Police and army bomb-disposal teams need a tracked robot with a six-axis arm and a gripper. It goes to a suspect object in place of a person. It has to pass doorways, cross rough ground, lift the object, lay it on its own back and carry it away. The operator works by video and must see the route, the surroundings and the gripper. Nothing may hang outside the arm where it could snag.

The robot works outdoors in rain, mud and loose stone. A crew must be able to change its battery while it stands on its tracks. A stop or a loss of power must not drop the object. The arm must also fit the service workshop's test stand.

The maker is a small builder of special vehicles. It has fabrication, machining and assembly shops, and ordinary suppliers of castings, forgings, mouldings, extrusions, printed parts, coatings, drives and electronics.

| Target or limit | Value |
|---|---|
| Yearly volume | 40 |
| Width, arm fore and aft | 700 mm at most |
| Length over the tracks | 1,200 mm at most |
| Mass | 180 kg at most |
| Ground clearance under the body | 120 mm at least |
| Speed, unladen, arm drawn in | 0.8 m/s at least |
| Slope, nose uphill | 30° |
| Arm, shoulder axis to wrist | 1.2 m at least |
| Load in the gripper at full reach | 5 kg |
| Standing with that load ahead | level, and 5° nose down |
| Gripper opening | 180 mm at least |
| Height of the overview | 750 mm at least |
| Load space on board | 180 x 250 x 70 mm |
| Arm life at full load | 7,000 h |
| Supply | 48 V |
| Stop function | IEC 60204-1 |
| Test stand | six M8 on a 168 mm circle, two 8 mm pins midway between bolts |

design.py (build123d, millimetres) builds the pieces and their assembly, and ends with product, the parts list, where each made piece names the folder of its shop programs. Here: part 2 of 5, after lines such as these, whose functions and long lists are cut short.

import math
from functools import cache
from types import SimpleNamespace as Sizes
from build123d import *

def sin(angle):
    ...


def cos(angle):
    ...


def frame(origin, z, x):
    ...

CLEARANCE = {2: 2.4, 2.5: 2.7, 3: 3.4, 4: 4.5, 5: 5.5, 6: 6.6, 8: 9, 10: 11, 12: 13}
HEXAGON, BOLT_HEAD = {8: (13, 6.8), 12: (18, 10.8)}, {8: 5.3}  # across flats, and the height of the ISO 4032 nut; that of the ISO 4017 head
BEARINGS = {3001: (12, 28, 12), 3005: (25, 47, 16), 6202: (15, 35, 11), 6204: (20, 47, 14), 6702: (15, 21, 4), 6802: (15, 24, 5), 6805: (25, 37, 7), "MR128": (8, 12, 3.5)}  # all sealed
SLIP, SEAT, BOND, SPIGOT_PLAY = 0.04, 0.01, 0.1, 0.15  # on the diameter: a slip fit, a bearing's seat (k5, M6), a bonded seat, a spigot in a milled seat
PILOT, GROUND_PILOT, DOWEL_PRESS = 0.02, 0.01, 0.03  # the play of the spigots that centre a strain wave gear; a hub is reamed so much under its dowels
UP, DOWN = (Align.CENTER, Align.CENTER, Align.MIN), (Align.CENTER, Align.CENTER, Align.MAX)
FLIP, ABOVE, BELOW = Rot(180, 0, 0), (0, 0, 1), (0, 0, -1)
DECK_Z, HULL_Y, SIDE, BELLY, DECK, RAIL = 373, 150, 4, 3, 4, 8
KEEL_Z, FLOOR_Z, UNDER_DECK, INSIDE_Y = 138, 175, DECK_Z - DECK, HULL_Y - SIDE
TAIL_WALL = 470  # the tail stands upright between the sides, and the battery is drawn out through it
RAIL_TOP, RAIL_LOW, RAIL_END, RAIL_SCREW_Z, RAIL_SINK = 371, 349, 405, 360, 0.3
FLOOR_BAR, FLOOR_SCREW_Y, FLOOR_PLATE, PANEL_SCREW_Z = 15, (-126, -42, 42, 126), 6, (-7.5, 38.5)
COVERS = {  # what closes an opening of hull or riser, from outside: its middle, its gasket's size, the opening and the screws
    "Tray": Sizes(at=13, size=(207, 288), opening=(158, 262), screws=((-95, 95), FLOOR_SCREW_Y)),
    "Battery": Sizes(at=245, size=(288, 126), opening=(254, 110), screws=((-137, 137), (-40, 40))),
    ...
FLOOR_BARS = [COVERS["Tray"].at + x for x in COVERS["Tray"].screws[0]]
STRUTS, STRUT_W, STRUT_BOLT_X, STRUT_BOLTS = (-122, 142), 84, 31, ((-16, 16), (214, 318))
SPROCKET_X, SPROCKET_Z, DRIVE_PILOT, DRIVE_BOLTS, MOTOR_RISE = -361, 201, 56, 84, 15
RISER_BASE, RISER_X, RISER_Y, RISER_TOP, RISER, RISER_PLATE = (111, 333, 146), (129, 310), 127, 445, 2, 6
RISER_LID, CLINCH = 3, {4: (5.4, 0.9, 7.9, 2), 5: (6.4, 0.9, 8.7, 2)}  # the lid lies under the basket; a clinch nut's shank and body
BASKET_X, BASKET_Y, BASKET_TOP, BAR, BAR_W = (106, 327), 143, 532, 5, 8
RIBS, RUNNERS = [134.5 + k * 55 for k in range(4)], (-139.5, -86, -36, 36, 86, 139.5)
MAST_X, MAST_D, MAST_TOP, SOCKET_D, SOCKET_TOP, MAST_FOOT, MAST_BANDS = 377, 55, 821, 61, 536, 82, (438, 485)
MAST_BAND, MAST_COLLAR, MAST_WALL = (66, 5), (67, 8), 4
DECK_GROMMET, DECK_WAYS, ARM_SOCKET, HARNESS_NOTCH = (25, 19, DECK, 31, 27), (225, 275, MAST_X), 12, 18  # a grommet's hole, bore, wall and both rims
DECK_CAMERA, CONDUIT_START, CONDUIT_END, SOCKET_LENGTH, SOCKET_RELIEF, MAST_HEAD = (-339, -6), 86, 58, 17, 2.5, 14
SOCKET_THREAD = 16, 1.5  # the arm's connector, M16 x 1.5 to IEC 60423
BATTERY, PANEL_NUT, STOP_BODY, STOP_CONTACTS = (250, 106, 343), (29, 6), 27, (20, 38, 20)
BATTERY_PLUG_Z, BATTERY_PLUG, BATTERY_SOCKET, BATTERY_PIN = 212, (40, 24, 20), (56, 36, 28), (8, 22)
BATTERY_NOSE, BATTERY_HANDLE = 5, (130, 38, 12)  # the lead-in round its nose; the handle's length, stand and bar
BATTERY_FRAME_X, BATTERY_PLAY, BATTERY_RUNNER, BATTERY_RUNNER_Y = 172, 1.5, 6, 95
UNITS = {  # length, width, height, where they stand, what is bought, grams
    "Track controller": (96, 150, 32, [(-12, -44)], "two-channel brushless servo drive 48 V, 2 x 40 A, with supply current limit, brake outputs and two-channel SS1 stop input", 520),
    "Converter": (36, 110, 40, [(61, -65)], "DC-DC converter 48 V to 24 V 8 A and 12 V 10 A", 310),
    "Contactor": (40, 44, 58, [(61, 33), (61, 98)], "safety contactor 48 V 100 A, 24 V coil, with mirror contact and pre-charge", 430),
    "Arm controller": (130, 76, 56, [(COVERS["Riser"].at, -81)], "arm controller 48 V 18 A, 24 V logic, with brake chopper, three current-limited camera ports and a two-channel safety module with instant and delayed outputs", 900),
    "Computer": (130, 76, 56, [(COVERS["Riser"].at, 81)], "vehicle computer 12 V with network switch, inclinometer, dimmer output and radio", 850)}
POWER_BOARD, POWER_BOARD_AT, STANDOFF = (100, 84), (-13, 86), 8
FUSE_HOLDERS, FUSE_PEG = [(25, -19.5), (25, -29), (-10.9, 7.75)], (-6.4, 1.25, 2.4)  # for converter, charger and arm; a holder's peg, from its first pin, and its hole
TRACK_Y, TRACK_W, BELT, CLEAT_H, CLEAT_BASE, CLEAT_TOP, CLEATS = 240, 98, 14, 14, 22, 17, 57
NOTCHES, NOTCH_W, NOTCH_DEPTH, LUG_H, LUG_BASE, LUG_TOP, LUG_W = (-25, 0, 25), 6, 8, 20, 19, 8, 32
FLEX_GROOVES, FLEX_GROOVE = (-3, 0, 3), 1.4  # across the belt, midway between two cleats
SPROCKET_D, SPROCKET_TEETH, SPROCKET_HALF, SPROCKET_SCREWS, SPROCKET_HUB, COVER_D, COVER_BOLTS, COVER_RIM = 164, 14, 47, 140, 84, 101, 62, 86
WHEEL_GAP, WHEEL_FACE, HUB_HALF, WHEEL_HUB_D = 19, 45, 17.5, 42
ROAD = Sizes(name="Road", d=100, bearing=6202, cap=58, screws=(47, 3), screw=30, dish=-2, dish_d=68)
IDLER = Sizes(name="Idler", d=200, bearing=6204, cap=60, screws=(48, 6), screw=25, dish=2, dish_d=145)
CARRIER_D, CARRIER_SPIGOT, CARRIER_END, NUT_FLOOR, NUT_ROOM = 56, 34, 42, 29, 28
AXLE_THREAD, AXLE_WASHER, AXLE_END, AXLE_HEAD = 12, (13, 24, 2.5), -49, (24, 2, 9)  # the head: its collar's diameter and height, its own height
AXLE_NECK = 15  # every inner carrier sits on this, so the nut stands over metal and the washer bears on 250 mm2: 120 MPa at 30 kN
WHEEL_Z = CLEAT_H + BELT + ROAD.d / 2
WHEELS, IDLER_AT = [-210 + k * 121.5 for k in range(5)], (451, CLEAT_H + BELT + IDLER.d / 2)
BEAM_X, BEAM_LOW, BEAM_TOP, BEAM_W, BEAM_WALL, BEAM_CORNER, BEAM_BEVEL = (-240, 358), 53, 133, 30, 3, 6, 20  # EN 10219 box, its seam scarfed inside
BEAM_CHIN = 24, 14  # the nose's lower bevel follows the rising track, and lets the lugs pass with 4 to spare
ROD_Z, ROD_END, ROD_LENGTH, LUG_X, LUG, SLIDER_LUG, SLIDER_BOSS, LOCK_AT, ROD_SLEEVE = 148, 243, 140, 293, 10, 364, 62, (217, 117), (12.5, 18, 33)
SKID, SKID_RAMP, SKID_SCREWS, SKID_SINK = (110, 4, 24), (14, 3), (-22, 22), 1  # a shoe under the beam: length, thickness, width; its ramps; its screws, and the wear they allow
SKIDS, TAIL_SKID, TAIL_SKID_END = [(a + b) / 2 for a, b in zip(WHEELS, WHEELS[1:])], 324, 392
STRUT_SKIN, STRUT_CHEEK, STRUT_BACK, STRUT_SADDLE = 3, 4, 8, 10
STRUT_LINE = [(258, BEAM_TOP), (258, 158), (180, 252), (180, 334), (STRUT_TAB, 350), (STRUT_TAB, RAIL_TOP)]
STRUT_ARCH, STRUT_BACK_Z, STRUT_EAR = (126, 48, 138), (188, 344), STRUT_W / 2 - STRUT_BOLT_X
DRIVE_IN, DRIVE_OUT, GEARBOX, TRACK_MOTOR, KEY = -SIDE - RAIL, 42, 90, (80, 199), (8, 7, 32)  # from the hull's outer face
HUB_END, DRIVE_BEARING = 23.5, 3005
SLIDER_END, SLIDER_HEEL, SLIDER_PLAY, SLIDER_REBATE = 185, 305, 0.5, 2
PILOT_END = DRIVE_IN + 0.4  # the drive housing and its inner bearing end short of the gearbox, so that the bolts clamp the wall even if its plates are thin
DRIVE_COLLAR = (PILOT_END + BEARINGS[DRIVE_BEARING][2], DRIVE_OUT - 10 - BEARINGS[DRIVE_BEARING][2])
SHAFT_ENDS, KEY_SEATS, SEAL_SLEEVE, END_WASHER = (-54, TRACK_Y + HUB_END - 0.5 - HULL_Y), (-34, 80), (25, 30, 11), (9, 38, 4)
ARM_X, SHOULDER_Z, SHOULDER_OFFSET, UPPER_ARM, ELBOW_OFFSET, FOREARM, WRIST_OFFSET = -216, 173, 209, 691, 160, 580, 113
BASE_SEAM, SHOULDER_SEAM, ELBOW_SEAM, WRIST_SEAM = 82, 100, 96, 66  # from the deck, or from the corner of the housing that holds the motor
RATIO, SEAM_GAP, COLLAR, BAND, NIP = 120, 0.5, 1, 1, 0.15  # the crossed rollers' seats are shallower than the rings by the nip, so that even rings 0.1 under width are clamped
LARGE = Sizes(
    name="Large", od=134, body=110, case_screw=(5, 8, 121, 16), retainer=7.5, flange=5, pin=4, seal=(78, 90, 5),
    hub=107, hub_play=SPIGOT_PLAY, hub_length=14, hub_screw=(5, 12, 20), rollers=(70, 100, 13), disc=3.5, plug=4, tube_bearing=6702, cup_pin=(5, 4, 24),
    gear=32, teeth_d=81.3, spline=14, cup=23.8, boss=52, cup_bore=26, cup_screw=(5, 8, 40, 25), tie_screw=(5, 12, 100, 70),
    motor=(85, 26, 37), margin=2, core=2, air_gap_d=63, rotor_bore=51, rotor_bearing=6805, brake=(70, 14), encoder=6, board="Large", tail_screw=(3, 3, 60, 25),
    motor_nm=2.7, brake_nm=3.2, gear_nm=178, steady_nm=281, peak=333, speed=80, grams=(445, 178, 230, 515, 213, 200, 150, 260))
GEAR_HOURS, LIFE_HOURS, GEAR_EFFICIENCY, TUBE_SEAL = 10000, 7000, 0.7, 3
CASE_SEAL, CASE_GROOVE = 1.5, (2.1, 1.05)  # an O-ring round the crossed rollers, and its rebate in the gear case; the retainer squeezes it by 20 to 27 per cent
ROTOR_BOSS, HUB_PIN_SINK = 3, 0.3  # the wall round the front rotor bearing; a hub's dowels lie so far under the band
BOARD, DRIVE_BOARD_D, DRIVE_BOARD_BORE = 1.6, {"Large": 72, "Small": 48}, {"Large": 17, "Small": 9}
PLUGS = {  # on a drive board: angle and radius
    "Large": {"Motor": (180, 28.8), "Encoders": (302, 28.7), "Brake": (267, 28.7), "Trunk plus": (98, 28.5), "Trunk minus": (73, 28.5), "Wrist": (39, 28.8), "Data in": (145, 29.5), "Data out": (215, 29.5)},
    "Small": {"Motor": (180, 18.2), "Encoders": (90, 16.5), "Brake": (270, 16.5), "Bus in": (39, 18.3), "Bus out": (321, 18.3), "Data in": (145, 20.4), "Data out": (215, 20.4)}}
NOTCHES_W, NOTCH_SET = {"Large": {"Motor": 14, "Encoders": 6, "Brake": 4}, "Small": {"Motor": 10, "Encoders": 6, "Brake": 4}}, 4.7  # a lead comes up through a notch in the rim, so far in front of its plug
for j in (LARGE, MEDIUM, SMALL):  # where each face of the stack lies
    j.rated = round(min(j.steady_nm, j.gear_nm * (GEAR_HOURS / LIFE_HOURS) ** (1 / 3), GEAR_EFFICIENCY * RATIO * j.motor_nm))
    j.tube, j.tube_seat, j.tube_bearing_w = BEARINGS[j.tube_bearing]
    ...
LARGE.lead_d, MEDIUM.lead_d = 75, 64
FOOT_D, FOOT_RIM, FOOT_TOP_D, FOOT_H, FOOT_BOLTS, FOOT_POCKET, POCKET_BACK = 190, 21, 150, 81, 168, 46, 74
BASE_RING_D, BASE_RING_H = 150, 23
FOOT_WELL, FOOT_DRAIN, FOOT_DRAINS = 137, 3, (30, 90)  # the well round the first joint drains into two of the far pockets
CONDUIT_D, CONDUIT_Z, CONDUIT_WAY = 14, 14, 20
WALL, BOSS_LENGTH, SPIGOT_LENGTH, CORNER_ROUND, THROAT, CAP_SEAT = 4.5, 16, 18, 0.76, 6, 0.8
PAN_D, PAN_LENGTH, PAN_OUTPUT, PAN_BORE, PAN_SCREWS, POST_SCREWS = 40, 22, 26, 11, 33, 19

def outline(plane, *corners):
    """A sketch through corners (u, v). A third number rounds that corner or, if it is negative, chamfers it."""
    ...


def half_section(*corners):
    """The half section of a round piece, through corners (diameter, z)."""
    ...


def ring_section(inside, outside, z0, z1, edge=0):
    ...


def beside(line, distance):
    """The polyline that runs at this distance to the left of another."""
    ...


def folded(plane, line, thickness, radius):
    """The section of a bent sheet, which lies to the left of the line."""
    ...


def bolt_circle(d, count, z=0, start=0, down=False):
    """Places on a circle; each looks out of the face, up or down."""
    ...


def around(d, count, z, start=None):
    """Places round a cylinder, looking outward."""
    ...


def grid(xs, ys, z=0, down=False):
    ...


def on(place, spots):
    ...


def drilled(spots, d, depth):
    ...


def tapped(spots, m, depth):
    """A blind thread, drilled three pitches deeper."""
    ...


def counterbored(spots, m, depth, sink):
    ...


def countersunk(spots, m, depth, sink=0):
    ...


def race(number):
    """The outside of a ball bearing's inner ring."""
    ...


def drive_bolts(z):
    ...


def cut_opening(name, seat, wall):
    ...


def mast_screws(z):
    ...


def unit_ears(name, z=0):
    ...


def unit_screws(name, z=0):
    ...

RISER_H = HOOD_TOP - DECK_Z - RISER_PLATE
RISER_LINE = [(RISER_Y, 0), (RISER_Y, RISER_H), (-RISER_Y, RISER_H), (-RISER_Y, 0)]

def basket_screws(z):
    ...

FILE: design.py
def make_riser_hood():
    with BuildPart() as hood:
        extrude(folded(Plane.YZ.offset(RISER_X[0]), RISER_LINE, RISER, 2), RISER_X[1] - RISER_X[0])
        seat = Pos(COVERS["Riser"].at, 0, RISER_H)
        add(cut_opening("Riser", seat, RISER), mode=Mode.SUBTRACT)
        drilled(on(seat, grid(*COVERS["Riser"].screws)), CLINCH[4][0], RISER)
    return hood.part


def make_riser_lid():
    """Six screws, reached through the basket, lay computer and arm controller open"""
    cover = COVERS["Riser"]
    with BuildPart() as lid:
        with BuildSketch():
            with Locations((cover.at, 0)):
                RectangleRounded(RISER_X[1] - RISER_X[0] - 1, 2 * RISER_Y, 2)
        extrude(amount=RISER_LID)
        countersunk(on(Pos(cover.at, 0), grid(*cover.screws, RISER_LID)), 4, RISER_LID)
        drilled(basket_screws(RISER_LID), CLEARANCE[3], RISER_LID)
    return lid.part


def make_clinch_nut(m):
    shank, deep, body, high = CLINCH[m]
    with BuildPart() as nut:
        revolve(half_section((m, -deep), (shank, -deep), (shank, 0), (body, 0), (body, high), (m, high)), Axis.Z)
    return nut.part


def make_riser_end(front):
    y, high = RISER_Y - RISER, RISER_H - RISER
    with BuildPart() as end:
        extrude(outline(Plane.XY, (-y, 0), (y, 0), (y, high, 2), (-y, high, 2)), RISER)
        if front:
            drilled([Pos(0, CONDUIT_Z - RISER_PLATE, RISER)], ARM_SOCKET, RISER)
    return end.part


def make_corner_guard():
    with BuildPart() as guard:
        Box(3, 9, RISER_TOP - DECK_Z - RISER_PLATE - 1, align=UP)
    return guard.part


def make_conduit_socket():
    m = SOCKET_THREAD[0]
    with BuildPart() as stub:
        revolve(half_section((m + 1, 0), (24, 0, -0.5), (24, SOCKET_LENGTH, -0.5), (m, SOCKET_LENGTH), (m, SOCKET_RELIEF), (m + 1, SOCKET_RELIEF)), Axis.Z)
    return stub.part


def make_arm_socket():
    """The fixed half of the arm's connector, potted into the riser's front"""
    face = 11.2 - SOCKET_LENGTH - RISER
    with BuildPart() as socket:
        revolve(half_section((0, face), (ARM_SOCKET - BOND, face, -0.4), (ARM_SOCKET - BOND, 0), (15, 0), (15, 2), (11, 2), (11, 10, -1), (0, 10)), Axis.Z)
    return socket.part


def make_conduit():
    with BuildPart() as pipe:
        revolve(ring_section(CONDUIT_D - 3, CONDUIT_D, 0, CONDUIT_END - ARM_X - CONDUIT_START), Axis.Z)
    return pipe.part


def make_conduit_seal():
    """Fills the slot in the arm's foot round the conduit, squeezed by a sixth"""
    with BuildPart() as seal:
        with BuildSketch():
            Circle(CONDUIT_WAY / 2 + 0.3)
            Rectangle(CONDUIT_WAY + 0.6, CONDUIT_Z + 0.3, align=(Align.CENTER, Align.MAX))
            Circle(CONDUIT_D / 2 - 0.3, mode=Mode.SUBTRACT)
        extrude(amount=8)
    return seal.part


def make_conduit_plug():
    m = SOCKET_THREAD[0]
    with BuildPart() as plug:
        revolve(half_section(
            (10, -11), (m, -11), (m, 0), (26, 0, -1), (26, 16, -1), (23, 16), (23, 19), (26, 19, -1), (26, 50, -1), (23, 52), (26, 53.5), (26, 64, -4), (CONDUIT_D, 64), (CONDUIT_D, 54), (10, 54)), Axis.Z)
        for start, length in ((0, 16), (19, 7), (56, 8)):  # spanner flats on coupling nut, body and gland nut
            with BuildSketch(Plane.XY.offset(start)):
                Circle(14)
                RegularPolygon(12, 6, major_radius=False, mode=Mode.SUBTRACT)
            extrude(amount=length, mode=Mode.SUBTRACT)
    return plug.part


def basket_bar(half, crossings, from_top):
    """A U of the basket, with half laps where the others cross."""
    high = BASKET_TOP - RISER_TOP - 3
    with BuildSketch() as bar:
        with Locations((0, high / 2)):
            Rectangle(2 * half, high)
        with Locations((0, high / 2 + BAR_W)):
            RectangleRounded(2 * half - 12, high, 1, mode=Mode.SUBTRACT)
        with Locations(*[(x, BAR_W * from_top) for x in crossings]):
            Rectangle(BAR + 0.2, BAR_W, mode=Mode.SUBTRACT)
    return bar.sketch


def make_basket_rib():
    with BuildPart() as rib:
        extrude(basket_bar(BASKET_Y + 6, RUNNERS, True), BAR / 2, both=True)
        drilled([Pos(y, 0) * Rot(90, 0, 0) for y in (-61, 61)], 3, BAR_W)
    return rib.part


def make_basket_runner():
    middle = sum(BASKET_X) / 2
    with BuildPart() as runner:
        extrude(basket_bar(BASKET_X[1] - middle, [x - middle for x in RIBS], False), BAR / 2, both=True)
    return runner.part


def make_basket_rim():
    length = BASKET_X[1] - BASKET_X[0] + 3
    with BuildPart() as rim:
        with BuildSketch():
            RectangleRounded(length, 2 * BASKET_Y + 12, 2)
            RectangleRounded(length - 16, 2 * BASKET_Y - 2, 1, mode=Mode.SUBTRACT)
        extrude(amount=3)
    return rim.part


def mast_clamp(d):
    return around(d, 1, 75, 0) + around(d, 1, 135, 0)


def make_mast_socket():
    top = SOCKET_TOP - DECK_Z
    with BuildPart() as socket:
        revolve(half_section((44, 0, -0.5), (MAST_FOOT, 0, -0.4), (MAST_FOOT, 7, -1), (SOCKET_D, 7), (SOCKET_D, top, -0.5), (MAST_D + 0.2, top, -0.5), (MAST_D + 0.2, 55), (44, 55)), Axis.Z)
        drilled(mast_screws(0), 5, 7)
        drilled(mast_clamp(SOCKET_D), CLEARANCE[4], 4)
    return socket.part


def make_mast_tube():
    with BuildPart() as tube:
        revolve(ring_section(MAST_D - 2 * MAST_WALL, MAST_D, 55, MAST_TOP - DECK_Z - MAST_HEAD), Axis.Z)
        drilled(mast_clamp(MAST_D), 4, MAST_WALL + 1)
    return tube.part


def make_mast_ring(outside, high):
    with BuildPart() as ring:
        revolve(half_section((SOCKET_D + BOND, 0, -0.4), (outside, 0, 1), (outside, high, 1), (SOCKET_D + BOND, high, -0.4)), Axis.Z)
    return ring.part


def make_mast_head():
    """Its top face is z = 0."""
    bore = MAST_D - 2 * MAST_WALL
    with BuildPart() as head:
        revolve(half_section(
            (PAN_OUTPUT + 0.6, 0, -0.3), (47, 0, -0.5), (47, -7), (MAST_D, -8, 3), (MAST_D, -MAST_HEAD), (bore - BOND, -MAST_HEAD), (bore - BOND, -28, -0.5), (PAN_D + 1, -28), (PAN_D + 1, -DECK),
            (PAN_OUTPUT + 0.6, -DECK)), Axis.Z)
        countersunk(pan_screws(0), 3, DECK)
    return head.part


# ======== Electrics


def battery_pins(z):
    return grid((-BATTERY_PLUG[0] / 4, BATTERY_PLUG[0] / 4), [0], z)


def make_battery():
    """z = 0 is the back of its front plate."""
    cover, (length, stand, bar) = COVERS["Battery"], BATTERY_HANDLE
    plug = Pos(0, BATTERY_PLUG_Z - cover.at, -BATTERY[2]) * FLIP
    with BuildPart() as battery:
        Box(*BATTERY, align=DOWN)
        fillet(battery.edges().filter_by(Axis.Z), 8)
        chamfer(battery.edges().group_by(Axis.Z)[0], BATTERY_NOSE)
        with Locations(plug):
            Box(*BATTERY_PLUG, align=UP)
        chamfer(battery.edges().group_by(Axis.Z)[0], 2.5)
        drilled(on(plug, battery_pins(BATTERY_PLUG[2])), BATTERY_PIN[0], BATTERY_PLUG[2] - 2)
        with BuildSketch():
            RectangleRounded(*cover.size, 4)
        extrude(amount=FLOOR_PLATE)
        drilled(grid(*cover.screws, FLOOR_PLATE), CLEARANCE[5], FLOOR_PLATE)
        top = FLOOR_PLATE + stand
        extrude(folded(Plane.XZ, [(length / 2, FLOOR_PLATE), (length / 2, top), (-length / 2, top), (-length / 2, FLOOR_PLATE)], bar, 6), bar, both=True)
    return battery.part


def make_battery_frame():
    """Takes the pack's nose before its plug meets the socket, and holds it on all sides."""
    middle = COVERS["Battery"].at - FLOOR_Z - BELLY
    with BuildPart() as guide:
        with BuildSketch():
            Rectangle(2 * INSIDE_Y, 2 * middle, align=(Align.CENTER, Align.MIN))
            with Locations((0, middle)):
                RectangleRounded(BATTERY[0] + BATTERY_PLAY, BATTERY[1] + BATTERY_PLAY, 6, mode=Mode.SUBTRACT)
        extrude(amount=BELLY)
    return guide.part


def make_battery_runner():
    """The pack slides on two of these."""
    start, end, high = BATTERY_FRAME_X + BELLY, TAIL_WALL - BELLY - 4, COVERS["Battery"].at - BATTERY[1] / 2 - FLOOR_Z - BELLY
    with BuildPart() as runner:
        extrude(outline(Plane.XY, (start, 0), (end, 0), (end, high, 5), (start, high)), BATTERY_RUNNER / 2, both=True)
    return runner.part


def socket_screws(z):
    return grid((-BATTERY_PLUG[0] / 2, BATTERY_PLUG[0] / 2), [0], z)


def make_battery_socket():
    """It sits on the rear bulkhead. The frame guides the pack within 1, and the floating contacts take up the rest."""
    length, width, high = BATTERY_PLUG
    with BuildPart() as socket:
        Box(*BATTERY_SOCKET, align=DOWN)
        with Locations((0, 0, -BATTERY_SOCKET[2])):
            Box(length + 4, width + 4, high - 1.5, align=UP, mode=Mode.SUBTRACT)
        drilled(socket_screws(0), 4, 8)
        drilled(battery_pins(-3), BATTERY_PIN[0], BATTERY_PIN[1])
    return socket.part


def make_unit(name):
    """A bought box with two mounting ears."""
    length, width, high, *_ = UNITS[name]
    with BuildPart() as unit:
        Box(length, width, high, align=UP)
        Box(*((16, width + 20) if length < width else (length + 20, 16)), 2, align=UP)
        drilled(unit_ears(name, 2), CLEARANCE[4], 2)
    return unit.part


def power_board_screws(z):
    return grid((-POWER_BOARD[0] / 2 + 5, POWER_BOARD[0] / 2 - 5), (-POWER_BOARD[1] / 2 + 5, POWER_BOARD[1] / 2 - 5), z)


def make_tray():
    """Closes the floor, and gives the heat of the controller and the converter to the open air."""
    with BuildPart() as tray:
        with BuildSketch():
            with Locations((COVERS["Tray"].at, 0)):
                RectangleRounded(*COVERS["Tray"].size, 4)
        extrude(amount=FLOOR_PLATE)
        drilled(grid(FLOOR_BARS, FLOOR_SCREW_Y, FLOOR_PLATE), CLEARANCE[5], FLOOR_PLATE)
        drilled([spot for name in list(UNITS)[:3] for spot in unit_screws(name, FLOOR_PLATE)], 4, FLOOR_PLATE)
        drilled(on(Pos(*POWER_BOARD_AT), power_board_screws(FLOOR_PLATE)), 3, FLOOR_PLATE)
    return tray.part


def make_power_board(pegs=True):
    with BuildPart() as board:
        Box(*POWER_BOARD, BOARD, align=UP)
        drilled(power_board_screws(BOARD), 3.2, BOARD)
        if pegs:
            drilled([Pos(*at) * Pos(*FUSE_PEG[:2], BOARD) for at in FUSE_HOLDERS], FUSE_PEG[2], BOARD)
    return board.part


# ======== Running gear

TRACK_WHEELS = [((SPROCKET_X, SPROCKET_Z), SPROCKET_D / 2), ((WHEELS[0], WHEEL_Z), ROAD.d / 2), (IDLER_AT, IDLER.d / 2)]


def track_line(out):
    """The closed line that runs so far outside the wheels, from where the track meets the top of the sprocket."""
    wheels = [(Vector(*centre), r + out) for centre, r in TRACK_WHEELS]
    normals = []
    for (a, ra), (b, rb) in zip(wheels[-1:] + wheels, wheels):
        normals.append((b - a).normalized().rotate(Axis.Z, -math.degrees(math.acos((ra - rb) / (b - a).length))))
    with BuildLine() as line:
        for (centre, r), (after, r_after), n0, n1 in zip(wheels, wheels[1:] + wheels, normals, normals[1:] + normals):
            ThreePointArc(centre + n0 * r, centre + (n0 + n1).normalized() * r, centre + n1 * r)
            Line(centre + n1 * r, after + n1 * r_after)
    return line.wire()


CORD_DEPTH = (track_line(0).length - math.pi * SPROCKET_D * CLEATS / SPROCKET_TEETH) / (2 * math.pi * (CLEATS / SPROCKET_TEETH - 1))  # where the cords keep the sprocket's pitch


def track_pitches(shift=0.0):
    """A place on the inside of the track at each pitch, with y pointing outward."""
    cords = track_line(CORD_DEPTH)
    return [frame(cords.position_at(at), ABOVE, -cords.tangent_at(at)) * Pos(0, -CORD_DEPTH) for at in [(k + shift) / CLEATS for k in range(CLEATS)]]


@cache
def make_track():
    with BuildPart() as cleat:
        extrude(outline(Plane.XY, (-CLEAT_BASE / 2, BELT - 2), (CLEAT_BASE / 2, BELT - 2), (CLEAT_TOP / 2, BELT + CLEAT_H, 2), (-CLEAT_TOP / 2, BELT + CLEAT_H, 2)), TRACK_W / 2, both=True)
        with Locations(*[(0, BELT + CLEAT_H, z) for z in NOTCHES]):
            Box(2 * CLEAT_BASE, 2 * NOTCH_DEPTH, NOTCH_W, mode=Mode.SUBTRACT)
    with BuildPart() as lug:
        extrude(outline(Plane.XY, (-LUG_BASE / 2, 1), (-LUG_TOP / 2, -LUG_H), (LUG_TOP / 2, -LUG_H), (LUG_BASE / 2, 1)), LUG_W / 2, both=True)
    with BuildPart() as track:
        with BuildSketch():
            add(Face(track_line(BELT), [track_line(0)]))
            with Locations(*[spot for gap in track_pitches(0.5) for spot in on(gap, grid(FLEX_GROOVES, (0, BELT)))]):
                Circle(FLEX_GROOVE / 2, mode=Mode.SUBTRACT)
        extrude(amount=TRACK_W / 2, both=True)
        with Locations(*track_pitches()):
            add(cleat.part)
            add(lug.part)
    return track.part


def sprocket_screws(z):
    return bolt_circle(SPROCKET_SCREWS, SPROCKET_TEETH, z, 180 / SPROCKET_TEETH)


def make_sprocket():
    """The inner drum, the teeth that drive the track's lugs, and the keyed hub."""
    root, face = SPROCKET_D / 2 - LUG_H + 2, SPROCKET_HALF - 10
    with BuildPart() as wheel:
        revolve(half_section(
            (25, -SPROCKET_HALF, -0.5), (SPROCKET_D, -SPROCKET_HALF, -1.5), (SPROCKET_D, -WHEEL_GAP), (SPROCKET_D - 2, -WHEEL_GAP), (SPROCKET_D - 2, WHEEL_GAP),
            (SPROCKET_HUB - BOND, WHEEL_GAP), (SPROCKET_HUB - BOND, face, -0.6), (44, face, -0.5), (44, HUB_END), (25, HUB_END)), Axis.Z)
        with BuildSketch(Plane.XY.offset(-WHEEL_GAP)):
            with PolarLocations(0, SPROCKET_TEETH):
                add(outline(Plane.XY, (root - 6, -5, 5.5), (root + 22, -12.5), (root + 22, 12.5), (root - 6, 5, 5.5)))
        extrude(amount=2 * WHEEL_GAP, mode=Mode.SUBTRACT)
        with BuildSketch(Plane.XY.offset(-SPROCKET_HALF)):  # lightening
            Circle(SPROCKET_SCREWS / 2 + 2)
            Circle(26, mode=Mode.SUBTRACT)
        extrude(amount=22, mode=Mode.SUBTRACT)
        with Locations((7.9, 0, 0)):  # DIN 6885 keyway
            Box(15.8, KEY[0], 2 * SPROCKET_HALF, mode=Mode.SUBTRACT)
        tapped(sprocket_screws(WHEEL_GAP), 4, 14)
        tapped(bolt_circle(COVER_BOLTS, 4, face, 45), 8, 16)
    return wheel.part


def make_sprocket_ring():
    with BuildPart() as ring:
        revolve(half_section(
            (SPROCKET_HUB, WHEEL_GAP, -0.6), (SPROCKET_D, WHEEL_GAP, -1.5), (SPROCKET_D, SPROCKET_HALF, -1.5), (COVER_D + 1, SPROCKET_HALF, -1.5), (COVER_D + 1, SPROCKET_HALF - 10.5),
            (SPROCKET_HUB, SPROCKET_HALF - 10.5)), Axis.Z)
        drilled(sprocket_screws(SPROCKET_HALF), CLEARANCE[4], SPROCKET_HALF)
    return ring.part


def make_hub_cover():
    with BuildPart() as cover:
        revolve(half_section((0, 0), (COVER_D, 0, -0.4), (COVER_D, 11, 1), (COVER_RIM, 11, 1), (COVER_RIM, 6, 0.5), (0, 6)), Axis.Z)
        drilled(bolt_circle(COVER_BOLTS, 4, 6, 45), CLEARANCE[8], 6)
    return cover.part


def make_drive_housing():
    """Carries the sprocket shaft, so that the track's pull passes the gearbox by"""
    seat = BEARINGS[DRIVE_BEARING][1] - SEAT
    with BuildPart() as housing:
        revolve(half_section(
            (seat, PILOT_END, -0.6), (DRIVE_PILOT, PILOT_END, -0.8), (DRIVE_PILOT, 0), (104, 0, -0.5), (104, 12, -0.8), (66, 12, 2), (66, DRIVE_OUT, -1), (seat, DRIVE_OUT, -0.6),
            (seat, DRIVE_OUT - 7), (41, DRIVE_OUT - 7), (41, DRIVE_OUT - 10), (seat, DRIVE_OUT - 10)), Axis.Z)
        drilled(drive_bolts(12), CLEARANCE[8], 12)
    return housing.part

def make_sprocket_shaft():
    back, end = SHAFT_ENDS
    slip, seat, (low, high) = 25 - SLIP, 25 + SEAT, DRIVE_COLLAR
    with BuildPart() as shaft:
        revolve(half_section(
            (0, back), (slip, back, -1), (slip, DRIVE_IN - 1), (seat, DRIVE_IN), (seat, low), (30, low), (30, high), (seat, high),
            (seat, DRIVE_OUT - 11), (slip, DRIVE_OUT - 10), (slip, end, -1), (0, end)), Axis.Z)
        with BuildSketch(Plane.YZ.offset(8.5)):  # DIN 6885 keyways
            with Locations(*[(0, z) for z in KEY_SEATS]):
                SlotOverall(KEY[2], KEY[0], rotation=90)
        extrude(amount=6, mode=Mode.SUBTRACT)
        tapped([Pos(0, 0, end)], 8, 19)
    return shaft.part


def make_key():
    with BuildPart() as key:
        with BuildSketch():
            SlotOverall(KEY[2], KEY[0])
        extrude(amount=KEY[1])
    return key.part


def make_track_motor():
    with BuildPart() as motor:
        with BuildSketch(Plane.XY.offset(DRIVE_IN)):
            RectangleRounded(GEARBOX, GEARBOX, 8)
        extrude(amount=-GEARBOX)
        with BuildSketch(Plane.YZ.offset(GEARBOX / 2)):
            with Locations((0, DRIVE_IN - GEARBOX / 2)):
                Circle(TRACK_MOTOR[0] / 2)
        extrude(amount=TRACK_MOTOR[1])
        drilled([Pos(0, 0, DRIVE_IN)], 40.4, GEARBOX - 8)
        drilled([Pos(0, 0, DRIVE_IN - 19.9)], 50.4, 10.2)
        drilled(drive_bolts(DRIVE_IN), 8, 16)
    return motor.part


def make_track_motor_output():
    with BuildPart() as sleeve:
        revolve(ring_section(25, 40, DRIVE_IN - GEARBOX + 9, DRIVE_IN - 1), Axis.Z)
        revolve(ring_section(25, 50, DRIVE_IN - 30, DRIVE_IN - 20), Axis.Z)
        with Locations((7.9, 0, 0)):
            Box(15.8, KEY[0], 3 * GEARBOX, mode=Mode.SUBTRACT)
    return sleeve.part


def make_wheel(w):
    face, recess = WHEEL_FACE - w.dish, CARRIER_D + 0.5
    dish = [(w.dish_d, WHEEL_FACE, -0.8 * (w.dish > 0)), (w.dish_d, face, -0.8 * (w.dish < 0))]
    with BuildPart() as wheel:
        revolve(half_section(
            (CARRIER_SPIGOT, NUT_FLOOR, -0.8), (recess, NUT_FLOOR), (recess, WHEEL_GAP, -0.5), (w.d, WHEEL_GAP, 3), (w.d, WHEEL_FACE, 4), *dish, (CARRIER_SPIGOT, face, -0.4)), Axis.Z)
        drilled(bolt_circle(*w.screws, face), CLEARANCE[4], face - NUT_FLOOR)
    return wheel.part


def make_wheel_carrier(w, inner=False):
    """The axle's nut clamps this to the bearings, metal on metal. The wheel comes off its spigot for a change of track"""
    shank, spigot = AXLE_NECK if inner else BEARINGS[w.bearing][0], CARRIER_SPIGOT - SLIP
    with BuildPart() as carrier:
        revolve(half_section(
            (shank, HUB_HALF, -0.3), (race(w.bearing), HUB_HALF), (race(w.bearing), WHEEL_GAP), (CARRIER_D, WHEEL_GAP, -0.4), (CARRIER_D, NUT_FLOOR, -0.4), (spigot, NUT_FLOOR),
            (spigot, CARRIER_END, -0.6), (NUT_ROOM, CARRIER_END, -0.4), (NUT_ROOM, NUT_FLOOR), (shank, NUT_FLOOR, -0.5)), Axis.Z)
        drilled(bolt_circle(*w.screws, NUT_FLOOR), 4, NUT_FLOOR - WHEEL_GAP)
    return carrier.part


def make_wheel_cap(w):
    room, top = NUT_ROOM - 2, 12 + w.dish
    with BuildPart() as cap:
        revolve(half_section((room, 0), (w.cap, 0, -0.3), (w.cap, 4, 1), (36, 4), (36, top, 2), (0, top), (0, top - 3), (room, top - 3)), Axis.Z)
        drilled(bolt_circle(*w.screws, 4), CLEARANCE[4], 4)
    return cap.part


def axle_blank(w):
    shank, (collar, _, head) = BEARINGS[w.bearing][0], AXLE_HEAD
    lead = [(AXLE_NECK - SLIP, 0.6 - HUB_HALF), (shank + SEAT, 0.6 - HUB_HALF, -0.6)] if shank > AXLE_NECK else [(shank - SLIP, -HUB_HALF), (shank + SEAT, 1 - HUB_HALF)]
    with BuildPart() as axle:
        revolve(half_section(
            (0, AXLE_END), (AXLE_THREAD, AXLE_END, -1), (AXLE_THREAD, 2 - NUT_FLOOR), (AXLE_NECK - SLIP, 2 - NUT_FLOOR, -0.6), *lead,
            (shank + SEAT, NUT_FLOOR), (collar, NUT_FLOOR), (collar, NUT_FLOOR + head, -0.6), (0, NUT_FLOOR + head)), Axis.Z)
    return axle.part


def make_axle(w):
    """A socket holds its hexagon while the lock nut is tightened."""
    collar, low, head = AXLE_HEAD
    with BuildPart() as axle:
        add(axle_blank(w))
        with BuildSketch(Plane.XY.offset(NUT_FLOOR + low)):
            Circle(collar)
            RegularPolygon(HEXAGON[AXLE_THREAD][0] / 2, 6, major_radius=False, mode=Mode.SUBTRACT)
        extrude(amount=head, mode=Mode.SUBTRACT)
    return axle.part


def bearing_gap(w):
    return HUB_HALF - BEARINGS[w.bearing][2]


def make_axle_spacer(w):
    with BuildPart() as spacer:
        revolve(ring_section(BEARINGS[w.bearing][0] + 0.5, math.floor(race(w.bearing)), -bearing_gap(w), bearing_gap(w)), Axis.Z)
    return spacer.part


def bearing_seats(w, stock=0.0):
    """The bore for a pair of bearings, from one face to the other."""
    seat, shoulder, gap = BEARINGS[w.bearing][1] - SEAT - 2 * stock, BEARINGS[w.bearing][1] - 5, bearing_gap(w)
    return [(seat, HUB_HALF), (seat, gap), (shoulder, gap), (shoulder, -gap), (seat, -gap), (seat, -HUB_HALF)]


def make_wheel_hub(stock=0.0):
    """It is welded in with stock in its seats, which are bored afterwards."""
    seats, lead = bearing_seats(ROAD, stock), -0.5 - stock
    with BuildPart() as hub:
        revolve(half_section((*seats[0], lead), *seats[1:-1], (*seats[-1], lead), (WHEEL_HUB_D - BOND, -HUB_HALF, -0.5), (WHEEL_HUB_D - BOND, HUB_HALF, -0.5)), Axis.Z)
    return hub.part


def make_track_beam():
    """Like the slider and the track, it is drawn in the side view: y is the height."""
    high = BEAM_TOP - BEAM_LOW
    with BuildPart() as beam:
        with BuildSketch(Plane.YZ.offset(BEAM_X[0])):
            with Locations((BEAM_LOW + high / 2, 0)):
                RectangleRounded(high, BEAM_W, BEAM_CORNER)
                RectangleRounded(high - 2 * BEAM_WALL, BEAM_W - 2 * BEAM_WALL, BEAM_CORNER - BEAM_WALL, mode=Mode.SUBTRACT)
        extrude(amount=BEAM_X[1] - BEAM_X[0])
        extrude(outline(Plane.XY, (BEAM_X[0], BEAM_TOP - BEAM_BEVEL), (BEAM_X[0] + BEAM_BEVEL, BEAM_TOP), (BEAM_X[0], BEAM_TOP)), BEAM_W, both=True, mode=Mode.SUBTRACT)
        extrude(outline(Plane.XY, (BEAM_X[0], BEAM_LOW + BEAM_CHIN[1]), (BEAM_X[0] + BEAM_CHIN[0], BEAM_LOW), (BEAM_X[0], BEAM_LOW)), BEAM_W, both=True, mode=Mode.SUBTRACT)
        drilled(grid(WHEELS, [WHEEL_Z], BEAM_W), WHEEL_HUB_D, 2 * BEAM_W)
        drilled([Pos(*LOCK_AT, BEAM_W)], CLEARANCE[8], 2 * BEAM_W)
        drilled([spot for x in (*SKIDS, TAIL_SKID) for spot in on(Pos(x, BEAM_LOW), skid_screws(0))], 4, BEAM_WALL)
    return beam.part


def skid_screws(y):
    return [Pos(x, y) * Rot(90, 0, 0) for x in SKID_SCREWS]


def make_skid_shoe(tail=False):
    """Where a stone lifts the track between two wheels, its lugs slide on this, and not on the beam. It is ramped for both ways of travel.

    The last one reaches over the beam's mouth and ends just under the idler's slider
    """
    (length, thick, width), (run, rise), mouth = SKID, SKID_RAMP, BEAM_X[1] - TAIL_SKID
    if tail:
        start, tip = WHEELS[-1] + 5 - TAIL_SKID, TAIL_SKID_END - TAIL_SKID
        end = [(mouth + 8, -thick, 20), (tip, BEAM_WALL - 1.2), (tip, BEAM_WALL), (mouth + 8, BEAM_WALL), (mouth + 3, 0, 4)]
    else:
        start, end = -length / 2, [(length / 2 - run, -thick, 20), (length / 2, rise - thick), (length / 2, 0)]
    with BuildPart() as shoe:
        extrude(outline(Plane.XY, (start, 0), (start, rise - thick), (start + run, -thick, 20), *end), width / 2, both=True)
        countersunk(skid_screws(-thick), 4, thick, SKID_SINK)
    return shoe.part


def make_beam_plug():
    """Its tongue closes the lower bevel, but for a slot that drains the beam."""
    x, knee, roof = BEAM_X[0], BEAM_TOP - BEAM_BEVEL, BEAM_TOP - BEAM_CORNER
    chin = lambda dx: (x + dx, BEAM_LOW + BEAM_CHIN[1] * (1 - dx / BEAM_CHIN[0]))
    with BuildPart() as plug:
        extrude(outline(Plane.XY, chin(0), (x, knee), (x + BEAM_BEVEL, BEAM_TOP), (x + BEAM_BEVEL - 5.6, BEAM_TOP), (x - 4, knee + 1.6, 3), (*chin(-4), 2)), BEAM_W / 2, both=True)
        with BuildSketch():
            add(outline(Plane.XY, chin(0), chin(13), (x + 14, chin(13)[1] + 2), (x + 14, WHEEL_Z), (x + 26, WHEEL_Z + 10), (x + 26, roof), (x + BEAM_BEVEL - BEAM_CORNER, roof), (x, knee)))
            with Locations((WHEELS[0], WHEEL_Z)):
                Circle(WHEEL_HUB_D / 2 + 0.6, mode=Mode.SUBTRACT)
        extrude(amount=BEAM_W / 2 - BEAM_WALL - 0.1, both=True)
    return plug.part


def make_idler_slider():
    """It runs in the beam, from 6 forward to 28 back. Under load it bears on the beam's roof at the mouth, and its finger on the last wheel's hub, 82 further in"""
    wall = BEAM_WALL + SLIDER_PLAY
    (x, y), low, top, half, finger = IDLER_AT, BEAM_LOW + wall, BEAM_TOP - wall, BEAM_W / 2 - wall, WHEEL_Z + WHEEL_HUB_D / 2 + 0.3
    with BuildPart() as slider:
        with BuildSketch():
            add(outline(
                Plane.XY, (SLIDER_END, top, -1), (SLIDER_END, finger, -2), (SLIDER_HEEL, finger, 6), (SLIDER_HEEL, low, -1), (396, low, 20), (x + 20, y - 30), (x, y + 36),
                (SLIDER_LUG, ROD_Z + 13, 4), (SLIDER_LUG, top, 5.5)))
            with Locations(IDLER_AT):
                Circle(36.5)
        extrude(amount=half, both=True)
        with BuildSketch(Plane.XY.offset(-half), Plane.XY.offset(half - SLIDER_REBATE)):  # rebates clear the beam's round corners
            with Locations(*grid([SLIDER_LUG - 100], (low + SLIDER_REBATE - 6, top - SLIDER_REBATE + 6))):
                SlotCenterToCenter(200, 12)
        extrude(amount=SLIDER_REBATE, mode=Mode.SUBTRACT)
        with Locations((x, y, 0)):
            Cylinder(SLIDER_BOSS / 2, 2 * HUB_HALF)
        revolve(Pos(x, y) * half_section((0, HUB_HALF), *bearing_seats(IDLER), (0, -HUB_HALF)), Axis((x, y, 0), ABOVE), mode=Mode.SUBTRACT)
        tapped([Pos(SLIDER_LUG, ROD_Z) * Rot(0, -90, 0)], 12, ROD_END + ROD_LENGTH - SLIDER_LUG + 3)
    return slider.part


def make_tension_lug():
    with BuildPart() as lug:
        extrude(outline(Plane.XY, (-13, 0), (13, 0), (13, 32, 5), (-13, 32, 5)), LUG)
        drilled([Pos(0, ROD_Z - BEAM_TOP, LUG)], CLEARANCE[12], LUG)
    return lug.part


def make_tension_rod():
    with BuildPart() as rod:
        revolve(half_section((0, 0), (12, 0, -0.6), (12, -ROD_LENGTH, -0.6), (0, -ROD_LENGTH)), Axis.Z)
    return rod.part


def make_lock_boss():
    with BuildPart() as boss:
        revolve(half_section((8, 0), (18, 0, -0.5), (18, 12, -1), (8, 12)), Axis.Z)
    return boss.part


def make_strut_skin():
    with BuildPart() as skin:
        extrude(folded(Plane.YZ, STRUT_LINE, STRUT_SKIN, 3), STRUT_W / 2, both=True)
        with BuildSketch(Plane.XZ.offset(-STRUT_LINE[-1][0])):  # an ear for each bolt
            with Locations((0, RAIL_SCREW_Z + 6)):
                RectangleRounded(2 * STRUT_BOLT_X - 2 * STRUT_EAR, 2 * STRUT_EAR, 2)
            with Locations((0, RAIL_SCREW_Z + STRUT_EAR)):
                Rectangle(2 * STRUT_W, 2 * STRUT_EAR)
            with Locations(*grid((-STRUT_BOLT_X, STRUT_BOLT_X), [RAIL_SCREW_Z])):
                Circle(STRUT_EAR, mode=Mode.SUBTRACT)
        extrude(amount=STRUT_SKIN, mode=Mode.SUBTRACT)
        drilled([Pos(x, STRUT_LINE[-1][0], RAIL_SCREW_Z) * Rot(-90, 0, 0) for x in (-STRUT_BOLT_X, STRUT_BOLT_X)], CLEARANCE[8], STRUT_SKIN)
    return skin.part


def make_strut_saddle():
    """It is welded to the beam along both round corners, over the walls. Skin and cheeks are welded to it, so the strut's whole section takes the side loads"""
    with BuildPart() as saddle:
        Box(STRUT_W, BEAM_W, STRUT_SADDLE, align=UP)
    return saddle.part


def make_strut_cheek():
    foot, knee, waist, shoulder, neck, _ = beside(STRUT_LINE, STRUT_SKIN)
    low, top = BEAM_TOP + STRUT_SADDLE, STRUT_BACK_Z[1]
    end = shoulder[0] + (neck[0] - shoulder[0]) * (top - shoulder[1]) / (neck[1] - shoulder[1])
    with BuildPart() as cheek:
        with BuildSketch():
            add(outline(Plane.XY, (foot[0], low), (*knee, 3), (*waist, 3 + STRUT_SKIN), (*shoulder, 3), (end, top), (HULL_Y, top), (HULL_Y, low)))
            with Locations(STRUT_ARCH[:2]):
                Circle(STRUT_ARCH[2], mode=Mode.SUBTRACT)
        extrude(amount=STRUT_CHEEK)
    return cheek.part


def make_strut_back():
    low, top = STRUT_BACK_Z
    with BuildPart() as back:
        with Locations((0, (low + top) / 2, 0)):
            Box(STRUT_W - 2 * STRUT_CHEEK, top - low, STRUT_BACK, align=UP)
        drilled(grid(*STRUT_BOLTS, STRUT_BACK), 8, STRUT_BACK)
    return back.part


# ======== Joint cartridges


def case_screws(j, z):
    return bolt_circle(j.case_screw[2], j.case_screw[1], z, 180 / j.case_screw[1])


def case_pin(j, z):
    return bolt_circle(j.case_screw[2], 1, z)


def cup_screws(j, z):
    return bolt_circle(j.cup_screw[2], j.cup_screw[1], z, down=True)


def tie_screws(j, z):
    return bolt_circle(j.tie_screw[2], j.tie_screw[1], z, 180 / j.tie_screw[1], down=True)


def tail_screws(j, z):
    return bolt_circle(j.tail_screw[2], j.tail_screw[1], z, down=True)


def cup_pins(j, z):
    return bolt_circle(j.cup_screw[2], j.cup_pin[1], z, 180 / j.cup_screw[1], down=True)


def hub_pins(j, d, z):
    """Between the hub's screws, half as many."""
    return around(d, j.hub_screw[1] // 2, z, 0)


def hub_pin_hole(j):
    return round(j.hub_screw[0] - DOWEL_PRESS, 2)


PHASES = (172, 180, 188)


def motor_leads(j, z):
    return [spot for angle in PHASES for spot in bolt_circle(j.lead_d, 1, z, angle, down=True)]


def rim_notch(angle, r, width, z):
    """Open from this radius outward, so that a lead is laid in with its plug on."""
    with BuildSketch(Plane.XY.offset(z)) as notch:
        with PolarLocations(r + 10, 1, angle):
            RectangleRounded(20, width, 1.2)
    return notch.sketch


def phase_notch(j, z):
    return rim_notch(PHASES[1], j.lead_d / 2 - j.core / 2 - 0.6, j.lead_d * sin(PHASES[2] - PHASES[1]) + j.core + 1, z)


def make_output_hub(j):
    """Carries the next link on the crossed rollers; hard anodised, as the seal's lip runs on it.

    Hardened dowels, pressed into holes that are reamed through link and hub together, carry the torque: 53, 76 and 91 MPa of shear at the drives' peaks. To part the joint they are driven
    through. The screws between them draw the link onto the hub. A bored seat is a slip fit; the large one is milled and has more play, so there the dowels also centre the link.
    """
    m, count, _ = j.hub_screw
    top, recess, web, end = COLLAR + j.hub_length, j.hub - 4 * m, COLLAR + (j.hub_length - m - 1) / 2, j.disc_z + j.plug + NIP
    with BuildPart() as hub:
        revolve(half_section(
            (j.tube, end, -0.3), (j.rollers[0], end, -0.5), (j.rollers[0], j.rollers_z), (j.seal[0], j.rollers_z, -0.4), (j.seal[0], 0),
            (j.hub + 3.5, 0), (j.hub + 3.5, COLLAR), (j.hub - j.hub_play, COLLAR), (j.hub - j.hub_play, top, -0.6), (recess, top, -0.3), (recess, web), (j.tube, web, 3)), Axis.Z)
        drilled(around(j.hub, count, COLLAR + j.hub_length / 2), m, 2 * m + 1)
        drilled(hub_pins(j, j.hub, COLLAR + j.hub_length / 2), hub_pin_hole(j), 2 * m + 1)
        tapped(cup_screws(j, end), j.cup_screw[0], 2.5 * j.cup_screw[0] + 1)
        drilled(cup_pins(j, end), j.cup_pin[0] - DOWEL_PRESS, j.cup_z - cup_boss(j) + j.cup_pin[2] - end + 0.5)
    return hub.part


def make_bearing_retainer(j):
    """Clamps the outer ring and holds the lip seal."""
    m = j.case_screw[0]
    with BuildPart() as ring:
        revolve(half_section(
            (j.seal[1], -SEAM_GAP, -0.4), (j.od, -SEAM_GAP, -0.4), (j.od, j.rollers_z - 1, -0.2), (j.rollers[1] + SLIP, j.rollers_z - 1, -0.3),
            (j.rollers[1] + SLIP, j.rollers_z), (j.seal[1], j.rollers_z, -0.3)), Axis.Z)
        counterbored(case_screws(j, -SEAM_GAP), m, j.retainer + 1, m + 0.3)
    return ring.part


def make_gear_case(j):
    """Joins the crossed rollers to the rigid ring, and both to the housing. An O-ring inside its screws shuts the slit that the retainer's nip leaves."""
    top, body, ledge = j.rollers_z - 1 - NIP, j.body - SPIGOT_PLAY, j.rollers[1] - 7
    groove, floor = j.rollers[1] + 2 * CASE_GROOVE[0], top - CASE_GROOVE[1]
    with BuildPart() as case:
        revolve(half_section(
            (j.rollers[1], floor, -0.3), (groove, floor), (groove, top), (j.od, top, -0.2), (j.od, j.seat_z, -0.2), (body, j.seat_z), (body, j.spline_z, -0.6), (j.cup_room + 4 - PILOT, j.spline_z),
            (j.cup_room + 4 - PILOT, j.spline_z - 0.8), (j.cup_room, j.spline_z - 0.8), (j.cup_room, j.disc_z - 1), (ledge, j.disc_z - 1), (ledge, j.disc_z), (j.rollers[1], j.disc_z)), Axis.Z)
        drilled(case_screws(j, top), CLEARANCE[j.case_screw[0]], j.flange)
        drilled(case_pin(j, top), j.pin + 0.1, j.flange)
        tapped(tie_screws(j, j.spline_z), j.tie_screw[0], 2.5 * j.tie_screw[0] + 1)
    return case.part


def make_clamp_disc(j, stock=0.0):
    """Clamps the inner ring and centres the cup, on two spigots that are ground in one setting.

    Hardened dowels through cup, disc and hub carry the torque: at 300 MPa of shear 470, 225 and 64 N m, more than any drive's peak or brake.
    Their holes are reamed through cup, disc and hub, screwed together in a setting ring, and the three stay a set; cup and disc are then opened to the dowel's size.
    """
    top, ring, cup = j.disc_z + j.plug, j.rollers[0] - GROUND_PILOT + 2 * stock, j.cup_bore - GROUND_PILOT + 2 * stock
    with BuildPart() as disc:
        revolve(half_section(
            (j.tube + 0.5, top, -0.2), (ring, top, -0.4 - stock), (ring, j.disc_z), (j.rollers[0] + 8, j.disc_z), (j.rollers[0] + 8, j.cup_z, -0.4), (cup, j.cup_z),
            (cup, j.cup_z - 2, -0.2 - stock), (j.tube + 0.5, j.cup_z - 2)), Axis.Z)
        drilled(cup_screws(j, j.cup_z), CLEARANCE[j.cup_screw[0]], j.disc + j.plug)
        drilled(cup_pins(j, j.cup_z), j.cup_pin[0], j.disc + j.plug)
    return disc.part


def make_cable_tube(j, stock=0.0):
    """Turns with the output and shields the harness from the rotor. A seal runs on it inside the gear, and a bearing centres it next to the output encoder's ring."""
    bore, outside, end = j.tube - 2, j.tube - SLIP + 2 * stock, j.board_z + 0.3
    with BuildPart() as tube:
        revolve(half_section((bore, end, -0.4), (outside, end, -0.3 - stock), (outside, -1, -0.3 - stock), (bore, -1, -0.4)), Axis.Z)
    return tube.part


def carrier_blank(j):
    stator, boss = j.motor[0] + BOND, j.rotor_z + 0.2
    with BuildPart() as carrier:
        revolve(half_section(
            (j.bearing_d - 3, j.carrier_z - 0.3), (j.cup_room, j.carrier_z - 0.3), (j.cup_room, j.carrier_z + 0.8), (j.cup_room + 4 - PILOT, j.carrier_z + 0.8), (j.cup_room + 4 - PILOT, j.carrier_z),
            (j.body - 0.4, j.carrier_z, -0.3), (j.body - 0.4, j.plate_z - 1, -0.3), (stator, j.plate_z - 1, -0.3), (stator, j.rotor_z - 2), (stator - 2.2, j.rotor_z - 2),
            (stator - 2.2, boss), (j.bearing_seat, boss, -0.3), (j.bearing_seat, j.carrier_z - 1.5), (j.bearing_d - 3, j.carrier_z - 1.5)), Axis.Z)
    return carrier.part


def winding_room(j):
    """The groove that takes the stator's end winding: inside, outside, from and to."""
    return j.bearing_d + 2 * ROTOR_BOSS, j.motor[0] + BOND - 2.2, j.rotor_z, j.rotor_z - 1.5 + j.overhang


def make_stator_carrier(j):
    """A boss inside the end winding holds the front bearing over its whole width."""
    with BuildPart() as carrier:
        add(carrier_blank(j))
        revolve(ring_section(*winding_room(j)), Axis.Z, mode=Mode.SUBTRACT)
        drilled(tie_screws(j, j.plate_z - 1), CLEARANCE[j.tie_screw[0]], j.carrier_z - j.plate_z + 1)
    return carrier.part


def make_rear_plate(j):
    """Closes the motor, and carries its second bearing and the brake."""
    seat, pilot, boss = j.rotor_end - j.bearing_w - 0.2, j.motor[0] + BOND - PILOT, j.rotor_end - 0.5
    with BuildPart() as plate:
        revolve(half_section(
            (j.bearing_seat, boss, -0.3), (j.bearing_d + 5, boss, -0.3), (j.bearing_d + 5, j.plate_z), (pilot, j.plate_z, -0.3), (pilot, j.plate_z - 1), (j.body - 0.4, j.plate_z - 1, -0.3),
            (j.body - 0.4, j.brake_z, -0.3), (j.bearing_d - 3, j.brake_z), (j.bearing_d - 3, seat), (j.bearing_seat, seat)), Axis.Z)
        thick = j.plate_z - j.brake_z
        drilled(tie_screws(j, j.brake_z), CLEARANCE[j.tie_screw[0]], thick)
        drilled(tail_screws(j, j.brake_z), j.tail_screw[0], thick)
        drilled(motor_leads(j, j.brake_z), j.core + 0.6, thick)
    return plate.part


def make_rotor_shaft(j):
    """Its bore takes the seal that keeps the gear's grease from brake and encoders, and at the tail the cable tube's bearing."""
    shoulder, seat, journal, end, bore = race(j.rotor_bearing), j.rotor_bore - SLIP, j.shaft + SEAT, j.shaft - PILOT, j.tube_seat - 2
    nose, front, back, tail, socket = j.spline_z - 0.3, j.rotor_z + j.bearing_w, j.rotor_end - j.bearing_w, j.shaft_end, j.tube_seat - SEAT
    with BuildPart() as shaft:
        revolve(half_section(
            (bore, nose - TUBE_SEAL), (socket, nose - TUBE_SEAL), (socket, nose, -0.3), (end, nose, -0.4), (end, front), (journal, front - 0.8), (journal, j.rotor_z), (shoulder, j.rotor_z),
            (shoulder, j.rotor_z - 0.5), (seat, j.rotor_z - 0.5, -0.3), (seat, j.rotor_end + 0.5, -0.3), (shoulder, j.rotor_end + 0.5), (shoulder, j.rotor_end), (journal, j.rotor_end),
            (journal, back + 0.8), (end, back), (end, tail, -0.4), (socket, tail, -0.3), (socket, tail + j.tube_bearing_w), (bore, tail + j.tube_bearing_w)), Axis.Z)
    return shaft.part


def make_roller_ring(j, inner):
    bore, outside, width = j.rollers
    middle = (bore + outside) / 2
    with BuildPart() as ring:
        revolve(ring_section(*((bore, middle - 0.4) if inner else (middle + 0.4, outside)), j.disc_z, j.disc_z + width, 0.3), Axis.Z)
    return ring.part


def make_rigid_ring(j):
    """The set is ordered with its bores, pilots and bolt circles to suit a hollow joint. Its teeth are drawn as smooth faces"""
    teeth, pilot = j.teeth_d + 0.2, j.cup_room + 4
    with BuildPart() as ring:
        revolve(half_section(
            (teeth, j.spline_z - 1), (pilot, j.spline_z - 1), (pilot, j.spline_z), (j.body - 0.1, j.spline_z, -0.5), (j.body - 0.1, j.carrier_z, -0.5),
            (pilot, j.carrier_z), (pilot, j.carrier_z + 1), (teeth, j.carrier_z + 1)), Axis.Z)
        drilled(tie_screws(j, j.carrier_z), CLEARANCE[j.tie_screw[0]], j.spline)
    return ring.part


def cup_boss(j):
    return round(0.08 * j.teeth_d, 1)


def make_flexspline(j):
    outside, inside, floor = j.teeth_d - 0.5, j.teeth_d - 2.3, j.cup_z - 0.5
    with BuildPart() as cup:
        revolve(half_section(
            (j.cup_bore, j.cup_z), (j.boss, j.cup_z), (j.boss, floor), (outside, floor, 2.5), (outside, j.carrier_z + 0.3), (inside, j.carrier_z + 0.3),
            (inside, floor - 0.8, 1.7), (j.boss, floor - 0.8), (j.boss, j.cup_z - cup_boss(j)), (j.cup_bore, j.cup_z - cup_boss(j))), Axis.Z)
        drilled(cup_screws(j, j.cup_z - cup_boss(j)), CLEARANCE[j.cup_screw[0]], cup_boss(j))
        drilled(cup_pins(j, j.cup_z - cup_boss(j)), j.cup_pin[0], cup_boss(j))
    return cup.part


def make_wave_generator(j):
    outside, balls, front, back = j.teeth_d - 2.7, 0.8 * j.teeth_d, j.spline_z - 0.3, j.carrier_z + 0.3
    with BuildPart() as plug:
        revolve(half_section(
            (j.shaft, front), (balls - 3, front), (balls - 3, front - 1.5), (balls + 3, front - 1.5), (balls + 3, front), (outside, front), (outside, back),
            (race(j.rotor_bearing), back), (race(j.rotor_bearing), j.carrier_z - 1.5), (j.shaft, j.carrier_z - 1.5)), Axis.Z)
    return plug.part


def make_stator(j):
    od, stack, _ = j.motor
    top = j.rotor_z - 2
    with BuildPart() as stator:
        revolve(ring_section(j.air_gap_d, od, top - stack, top), Axis.Z)
        revolve(ring_section(j.air_gap_d + 2.6, od - 4, top - stack - j.overhang, top + j.overhang, 1), Axis.Z)
    return stator.part


def make_rotor(j):
    with BuildPart() as rotor:
        revolve(ring_section(j.rotor_bore, j.air_gap_d - 1.2, j.rotor_end + 0.5, j.rotor_z - 0.5), Axis.Z)
    return rotor.part


def make_brake_body(j):
    room, bore = j.tail_screw[2] - 6, j.shaft + 6
    with BuildPart() as brake:
        revolve(half_section(
            (bore, j.brake_z), (j.brake[0], j.brake_z), (j.brake[0], j.encoder_z), (bore, j.encoder_z), (bore, j.brake_z - 3.2), (room, j.brake_z - 3.2),
            (room, j.brake_z - 1.3), (bore, j.brake_z - 1.3)), Axis.Z)
        drilled(tail_screws(j, j.encoder_z), CLEARANCE[j.tail_screw[0]], j.brake[1])
        if j.lead_d - j.core < j.brake[0]:
            extrude(phase_notch(j, j.encoder_z), j.brake[1], mode=Mode.SUBTRACT)
    return brake.part


def make_brake_disc(j):
    with BuildPart() as disc:
        revolve(ring_section(j.shaft, j.shaft + 5, j.brake_z - 5, j.brake_z - 0.5), Axis.Z)
        revolve(ring_section(j.shaft, j.tail_screw[2] - 7, j.brake_z - 3, j.brake_z - 1.5), Axis.Z)
    return disc.part


def make_encoder_reader(j):
    with BuildPart() as reader:
        revolve(ring_section(j.shaft + 9, j.brake[0], j.board_z, j.encoder_z), Axis.Z)
        drilled(tail_screws(j, j.board_z), CLEARANCE[j.tail_screw[0]], j.encoder)
        if j.lead_d - j.core < j.brake[0]:
            extrude(phase_notch(j, j.board_z), j.encoder, mode=Mode.SUBTRACT)
    return reader.part


def make_encoder_ring(j, output):
    middle = j.encoder_z - j.encoder / 2
    with BuildPart() as ring:
        revolve(ring_section(j.tube, j.shaft + 8, j.board_z + 0.3, middle - 0.2) if output else ring_section(j.shaft, j.shaft + 8, middle + 0.2, j.encoder_z - 0.3), Axis.Z)
    return ring.part


def make_drive_board(j):
    with BuildPart() as board:
        revolve(ring_section(DRIVE_BOARD_BORE[j.board], DRIVE_BOARD_D[j.board], 0, BOARD), Axis.Z)
        drilled(bolt_circle(j.tail_screw[2], j.tail_screw[1], BOARD), j.tail_screw[0] + 0.2, BOARD)
        for title, width in NOTCHES_W[j.board].items():
            angle, r = PLUGS[j.board][title]
            extrude(rim_notch(angle, r + NOTCH_SET, width, 0), BOARD, mode=Mode.SUBTRACT)
    return board.part


# ======== Arm


def make_arm_foot():
    seat, m = BASE_SEAM + LARGE.seat_z, LARGE.case_screw[0]
    with BuildPart() as foot:
        revolve(half_section(
            (136, 0, -1), (FOOT_D, 0, -0.5), (FOOT_D, FOOT_RIM + 2, 6), (FOOT_TOP_D + 16, FOOT_H - 24, 60), (FOOT_TOP_D, FOOT_H - 6, 12), (FOOT_TOP_D, FOOT_H, -0.5),
            (FOOT_WELL, FOOT_H, -0.5), (FOOT_WELL, seat), (LARGE.body, seat, -0.6), (LARGE.body, seat - 20), (136, seat - 33)), Axis.Z)
        with BuildSketch(Plane.XY.offset(FOOT_RIM)):  # a pocket for each bolt
            with PolarLocations(POCKET_BACK + FOOT_POCKET / 2 + 10, 6, start_angle=30):
                SlotCenterToCenter(20, FOOT_POCKET)
        extrude(amount=FOOT_H, mode=Mode.SUBTRACT)
        counterbored(bolt_circle(FOOT_BOLTS, 6, FOOT_RIM, 30), 8, FOOT_RIM, 10)
        drilled(foot_pins(0, True), 8.1, 10)
        tapped(case_screws(LARGE, seat), m, 10)
        drilled(case_pin(LARGE, seat), LARGE.pin, 7)
        drilled([spot for angle in FOOT_DRAINS for spot in around(2 * POCKET_BACK + 1, 1, seat + FOOT_DRAIN / 2 + 0.1, angle)], FOOT_DRAIN, 7)
        with BuildSketch(Plane.YZ.offset(60)):  # the conduit's way in
            with Locations((0, 0)):
                SlotCenterToCenter(2 * CONDUIT_Z, CONDUIT_WAY, rotation=90)
        extrude(amount=40, mode=Mode.SUBTRACT)
    return foot.part


def foot_pins(z, down=False):
    return bolt_circle(FOOT_BOLTS, 2, z, 60, down)


def base_ring_screws(d):
    return around(d, 1, BASE_RING_H / 2 - 3, 30) + around(d, 1, BASE_RING_H / 2 - 3, 150)


def make_base_ring():
    """One half of the guard over the first joint's screws."""
    with BuildPart() as ring:
        seat, step_z = LARGE.od - 2 * BAND, COLLAR + LARGE.hub_length
        revolve(half_section(
            (seat, 0), (BASE_RING_D, 0, -0.5), (BASE_RING_D, 6), (BASE_RING_D - 2, 6.7), (BASE_RING_D, 7.4), (BASE_RING_D, BASE_RING_H - 1, -0.8),
            (138, BASE_RING_H - 1), (138, step_z - 0.3), (seat, step_z - 0.3)), Axis.Z, 180)
        with Locations((0, -5, 0)):
            Box(200, 10.4, 60, mode=Mode.SUBTRACT)
        counterbored(base_ring_screws(BASE_RING_D), 3, 12, 4)
    return ring.part


def elbow(r, ends, wall=0.0, corner=CORNER_ROUND):
    """A smooth bend of radius r between legs along z and x; ends: length and radius of each. With a wall: the room inside."""
    (z, rz), (x, rx) = [(length, radius - wall) for length, radius in ends]
    throat, back, r = THROAT + wall, corner * r - wall, r - wall
    inner, outer = r + throat, back - r

    def oval(a, b, half):
        a, b = Vector(a[0], 0, a[1]), Vector(b[0], 0, b[1])
        plane = Plane((a + b) / 2, x_dir=b - a, z_dir=(b - a).cross(Vector(0, 1, 0)))
        return Face(Wire(Edge.make_ellipse((b - a).length / 2 + 1e-6, half, plane)))

    bend = [oval((inner - throat * cos(a), inner - throat * sin(a)), (outer - back * cos(a), outer - back * sin(a)), r) for a in range(0, 91, 10)]
    with BuildPart() as solid:
        loft([oval((rz, z), (-rz, z), rz), bend[0]], ruled=True)
        loft(bend)
        loft([bend[-1], oval((x, rx), (x, -rx), rx)], ruled=True)
    return solid.part


def end_radius(kind, size):
    return (size.od if kind in ("motor", "hub") else size[0]) / 2


def end_bore(kind, size):
    return {"motor": lambda: size.body, "hub": lambda: size.hub, "tube": lambda: size[1] - 14, "bonded": lambda: size[1] - 9}[kind]()


def cap_seat(h):
    return getattr(h, "seat", CAP_SEAT) * h.r


def opening(h):
    """The face that takes a housing's cap or lid, looking outward."""
    if hasattr(h, "barrel"):
        return frame((0, 0, -h.top), (-sin(h.slope), 0, -cos(h.slope)), (0, 1, 0))
    return frame((-cap_seat(h) * sin(45), 0, -cap_seat(h) * sin(45)), (-1, 0, -1), (0, 1, 0))


def window(h):
    """Its opening: across the bend, in the bend's plane, and the corners' radius."""
    return getattr(h, "window", (round(1.12 * h.r), round(0.76 * h.r), round(0.24 * h.r)))
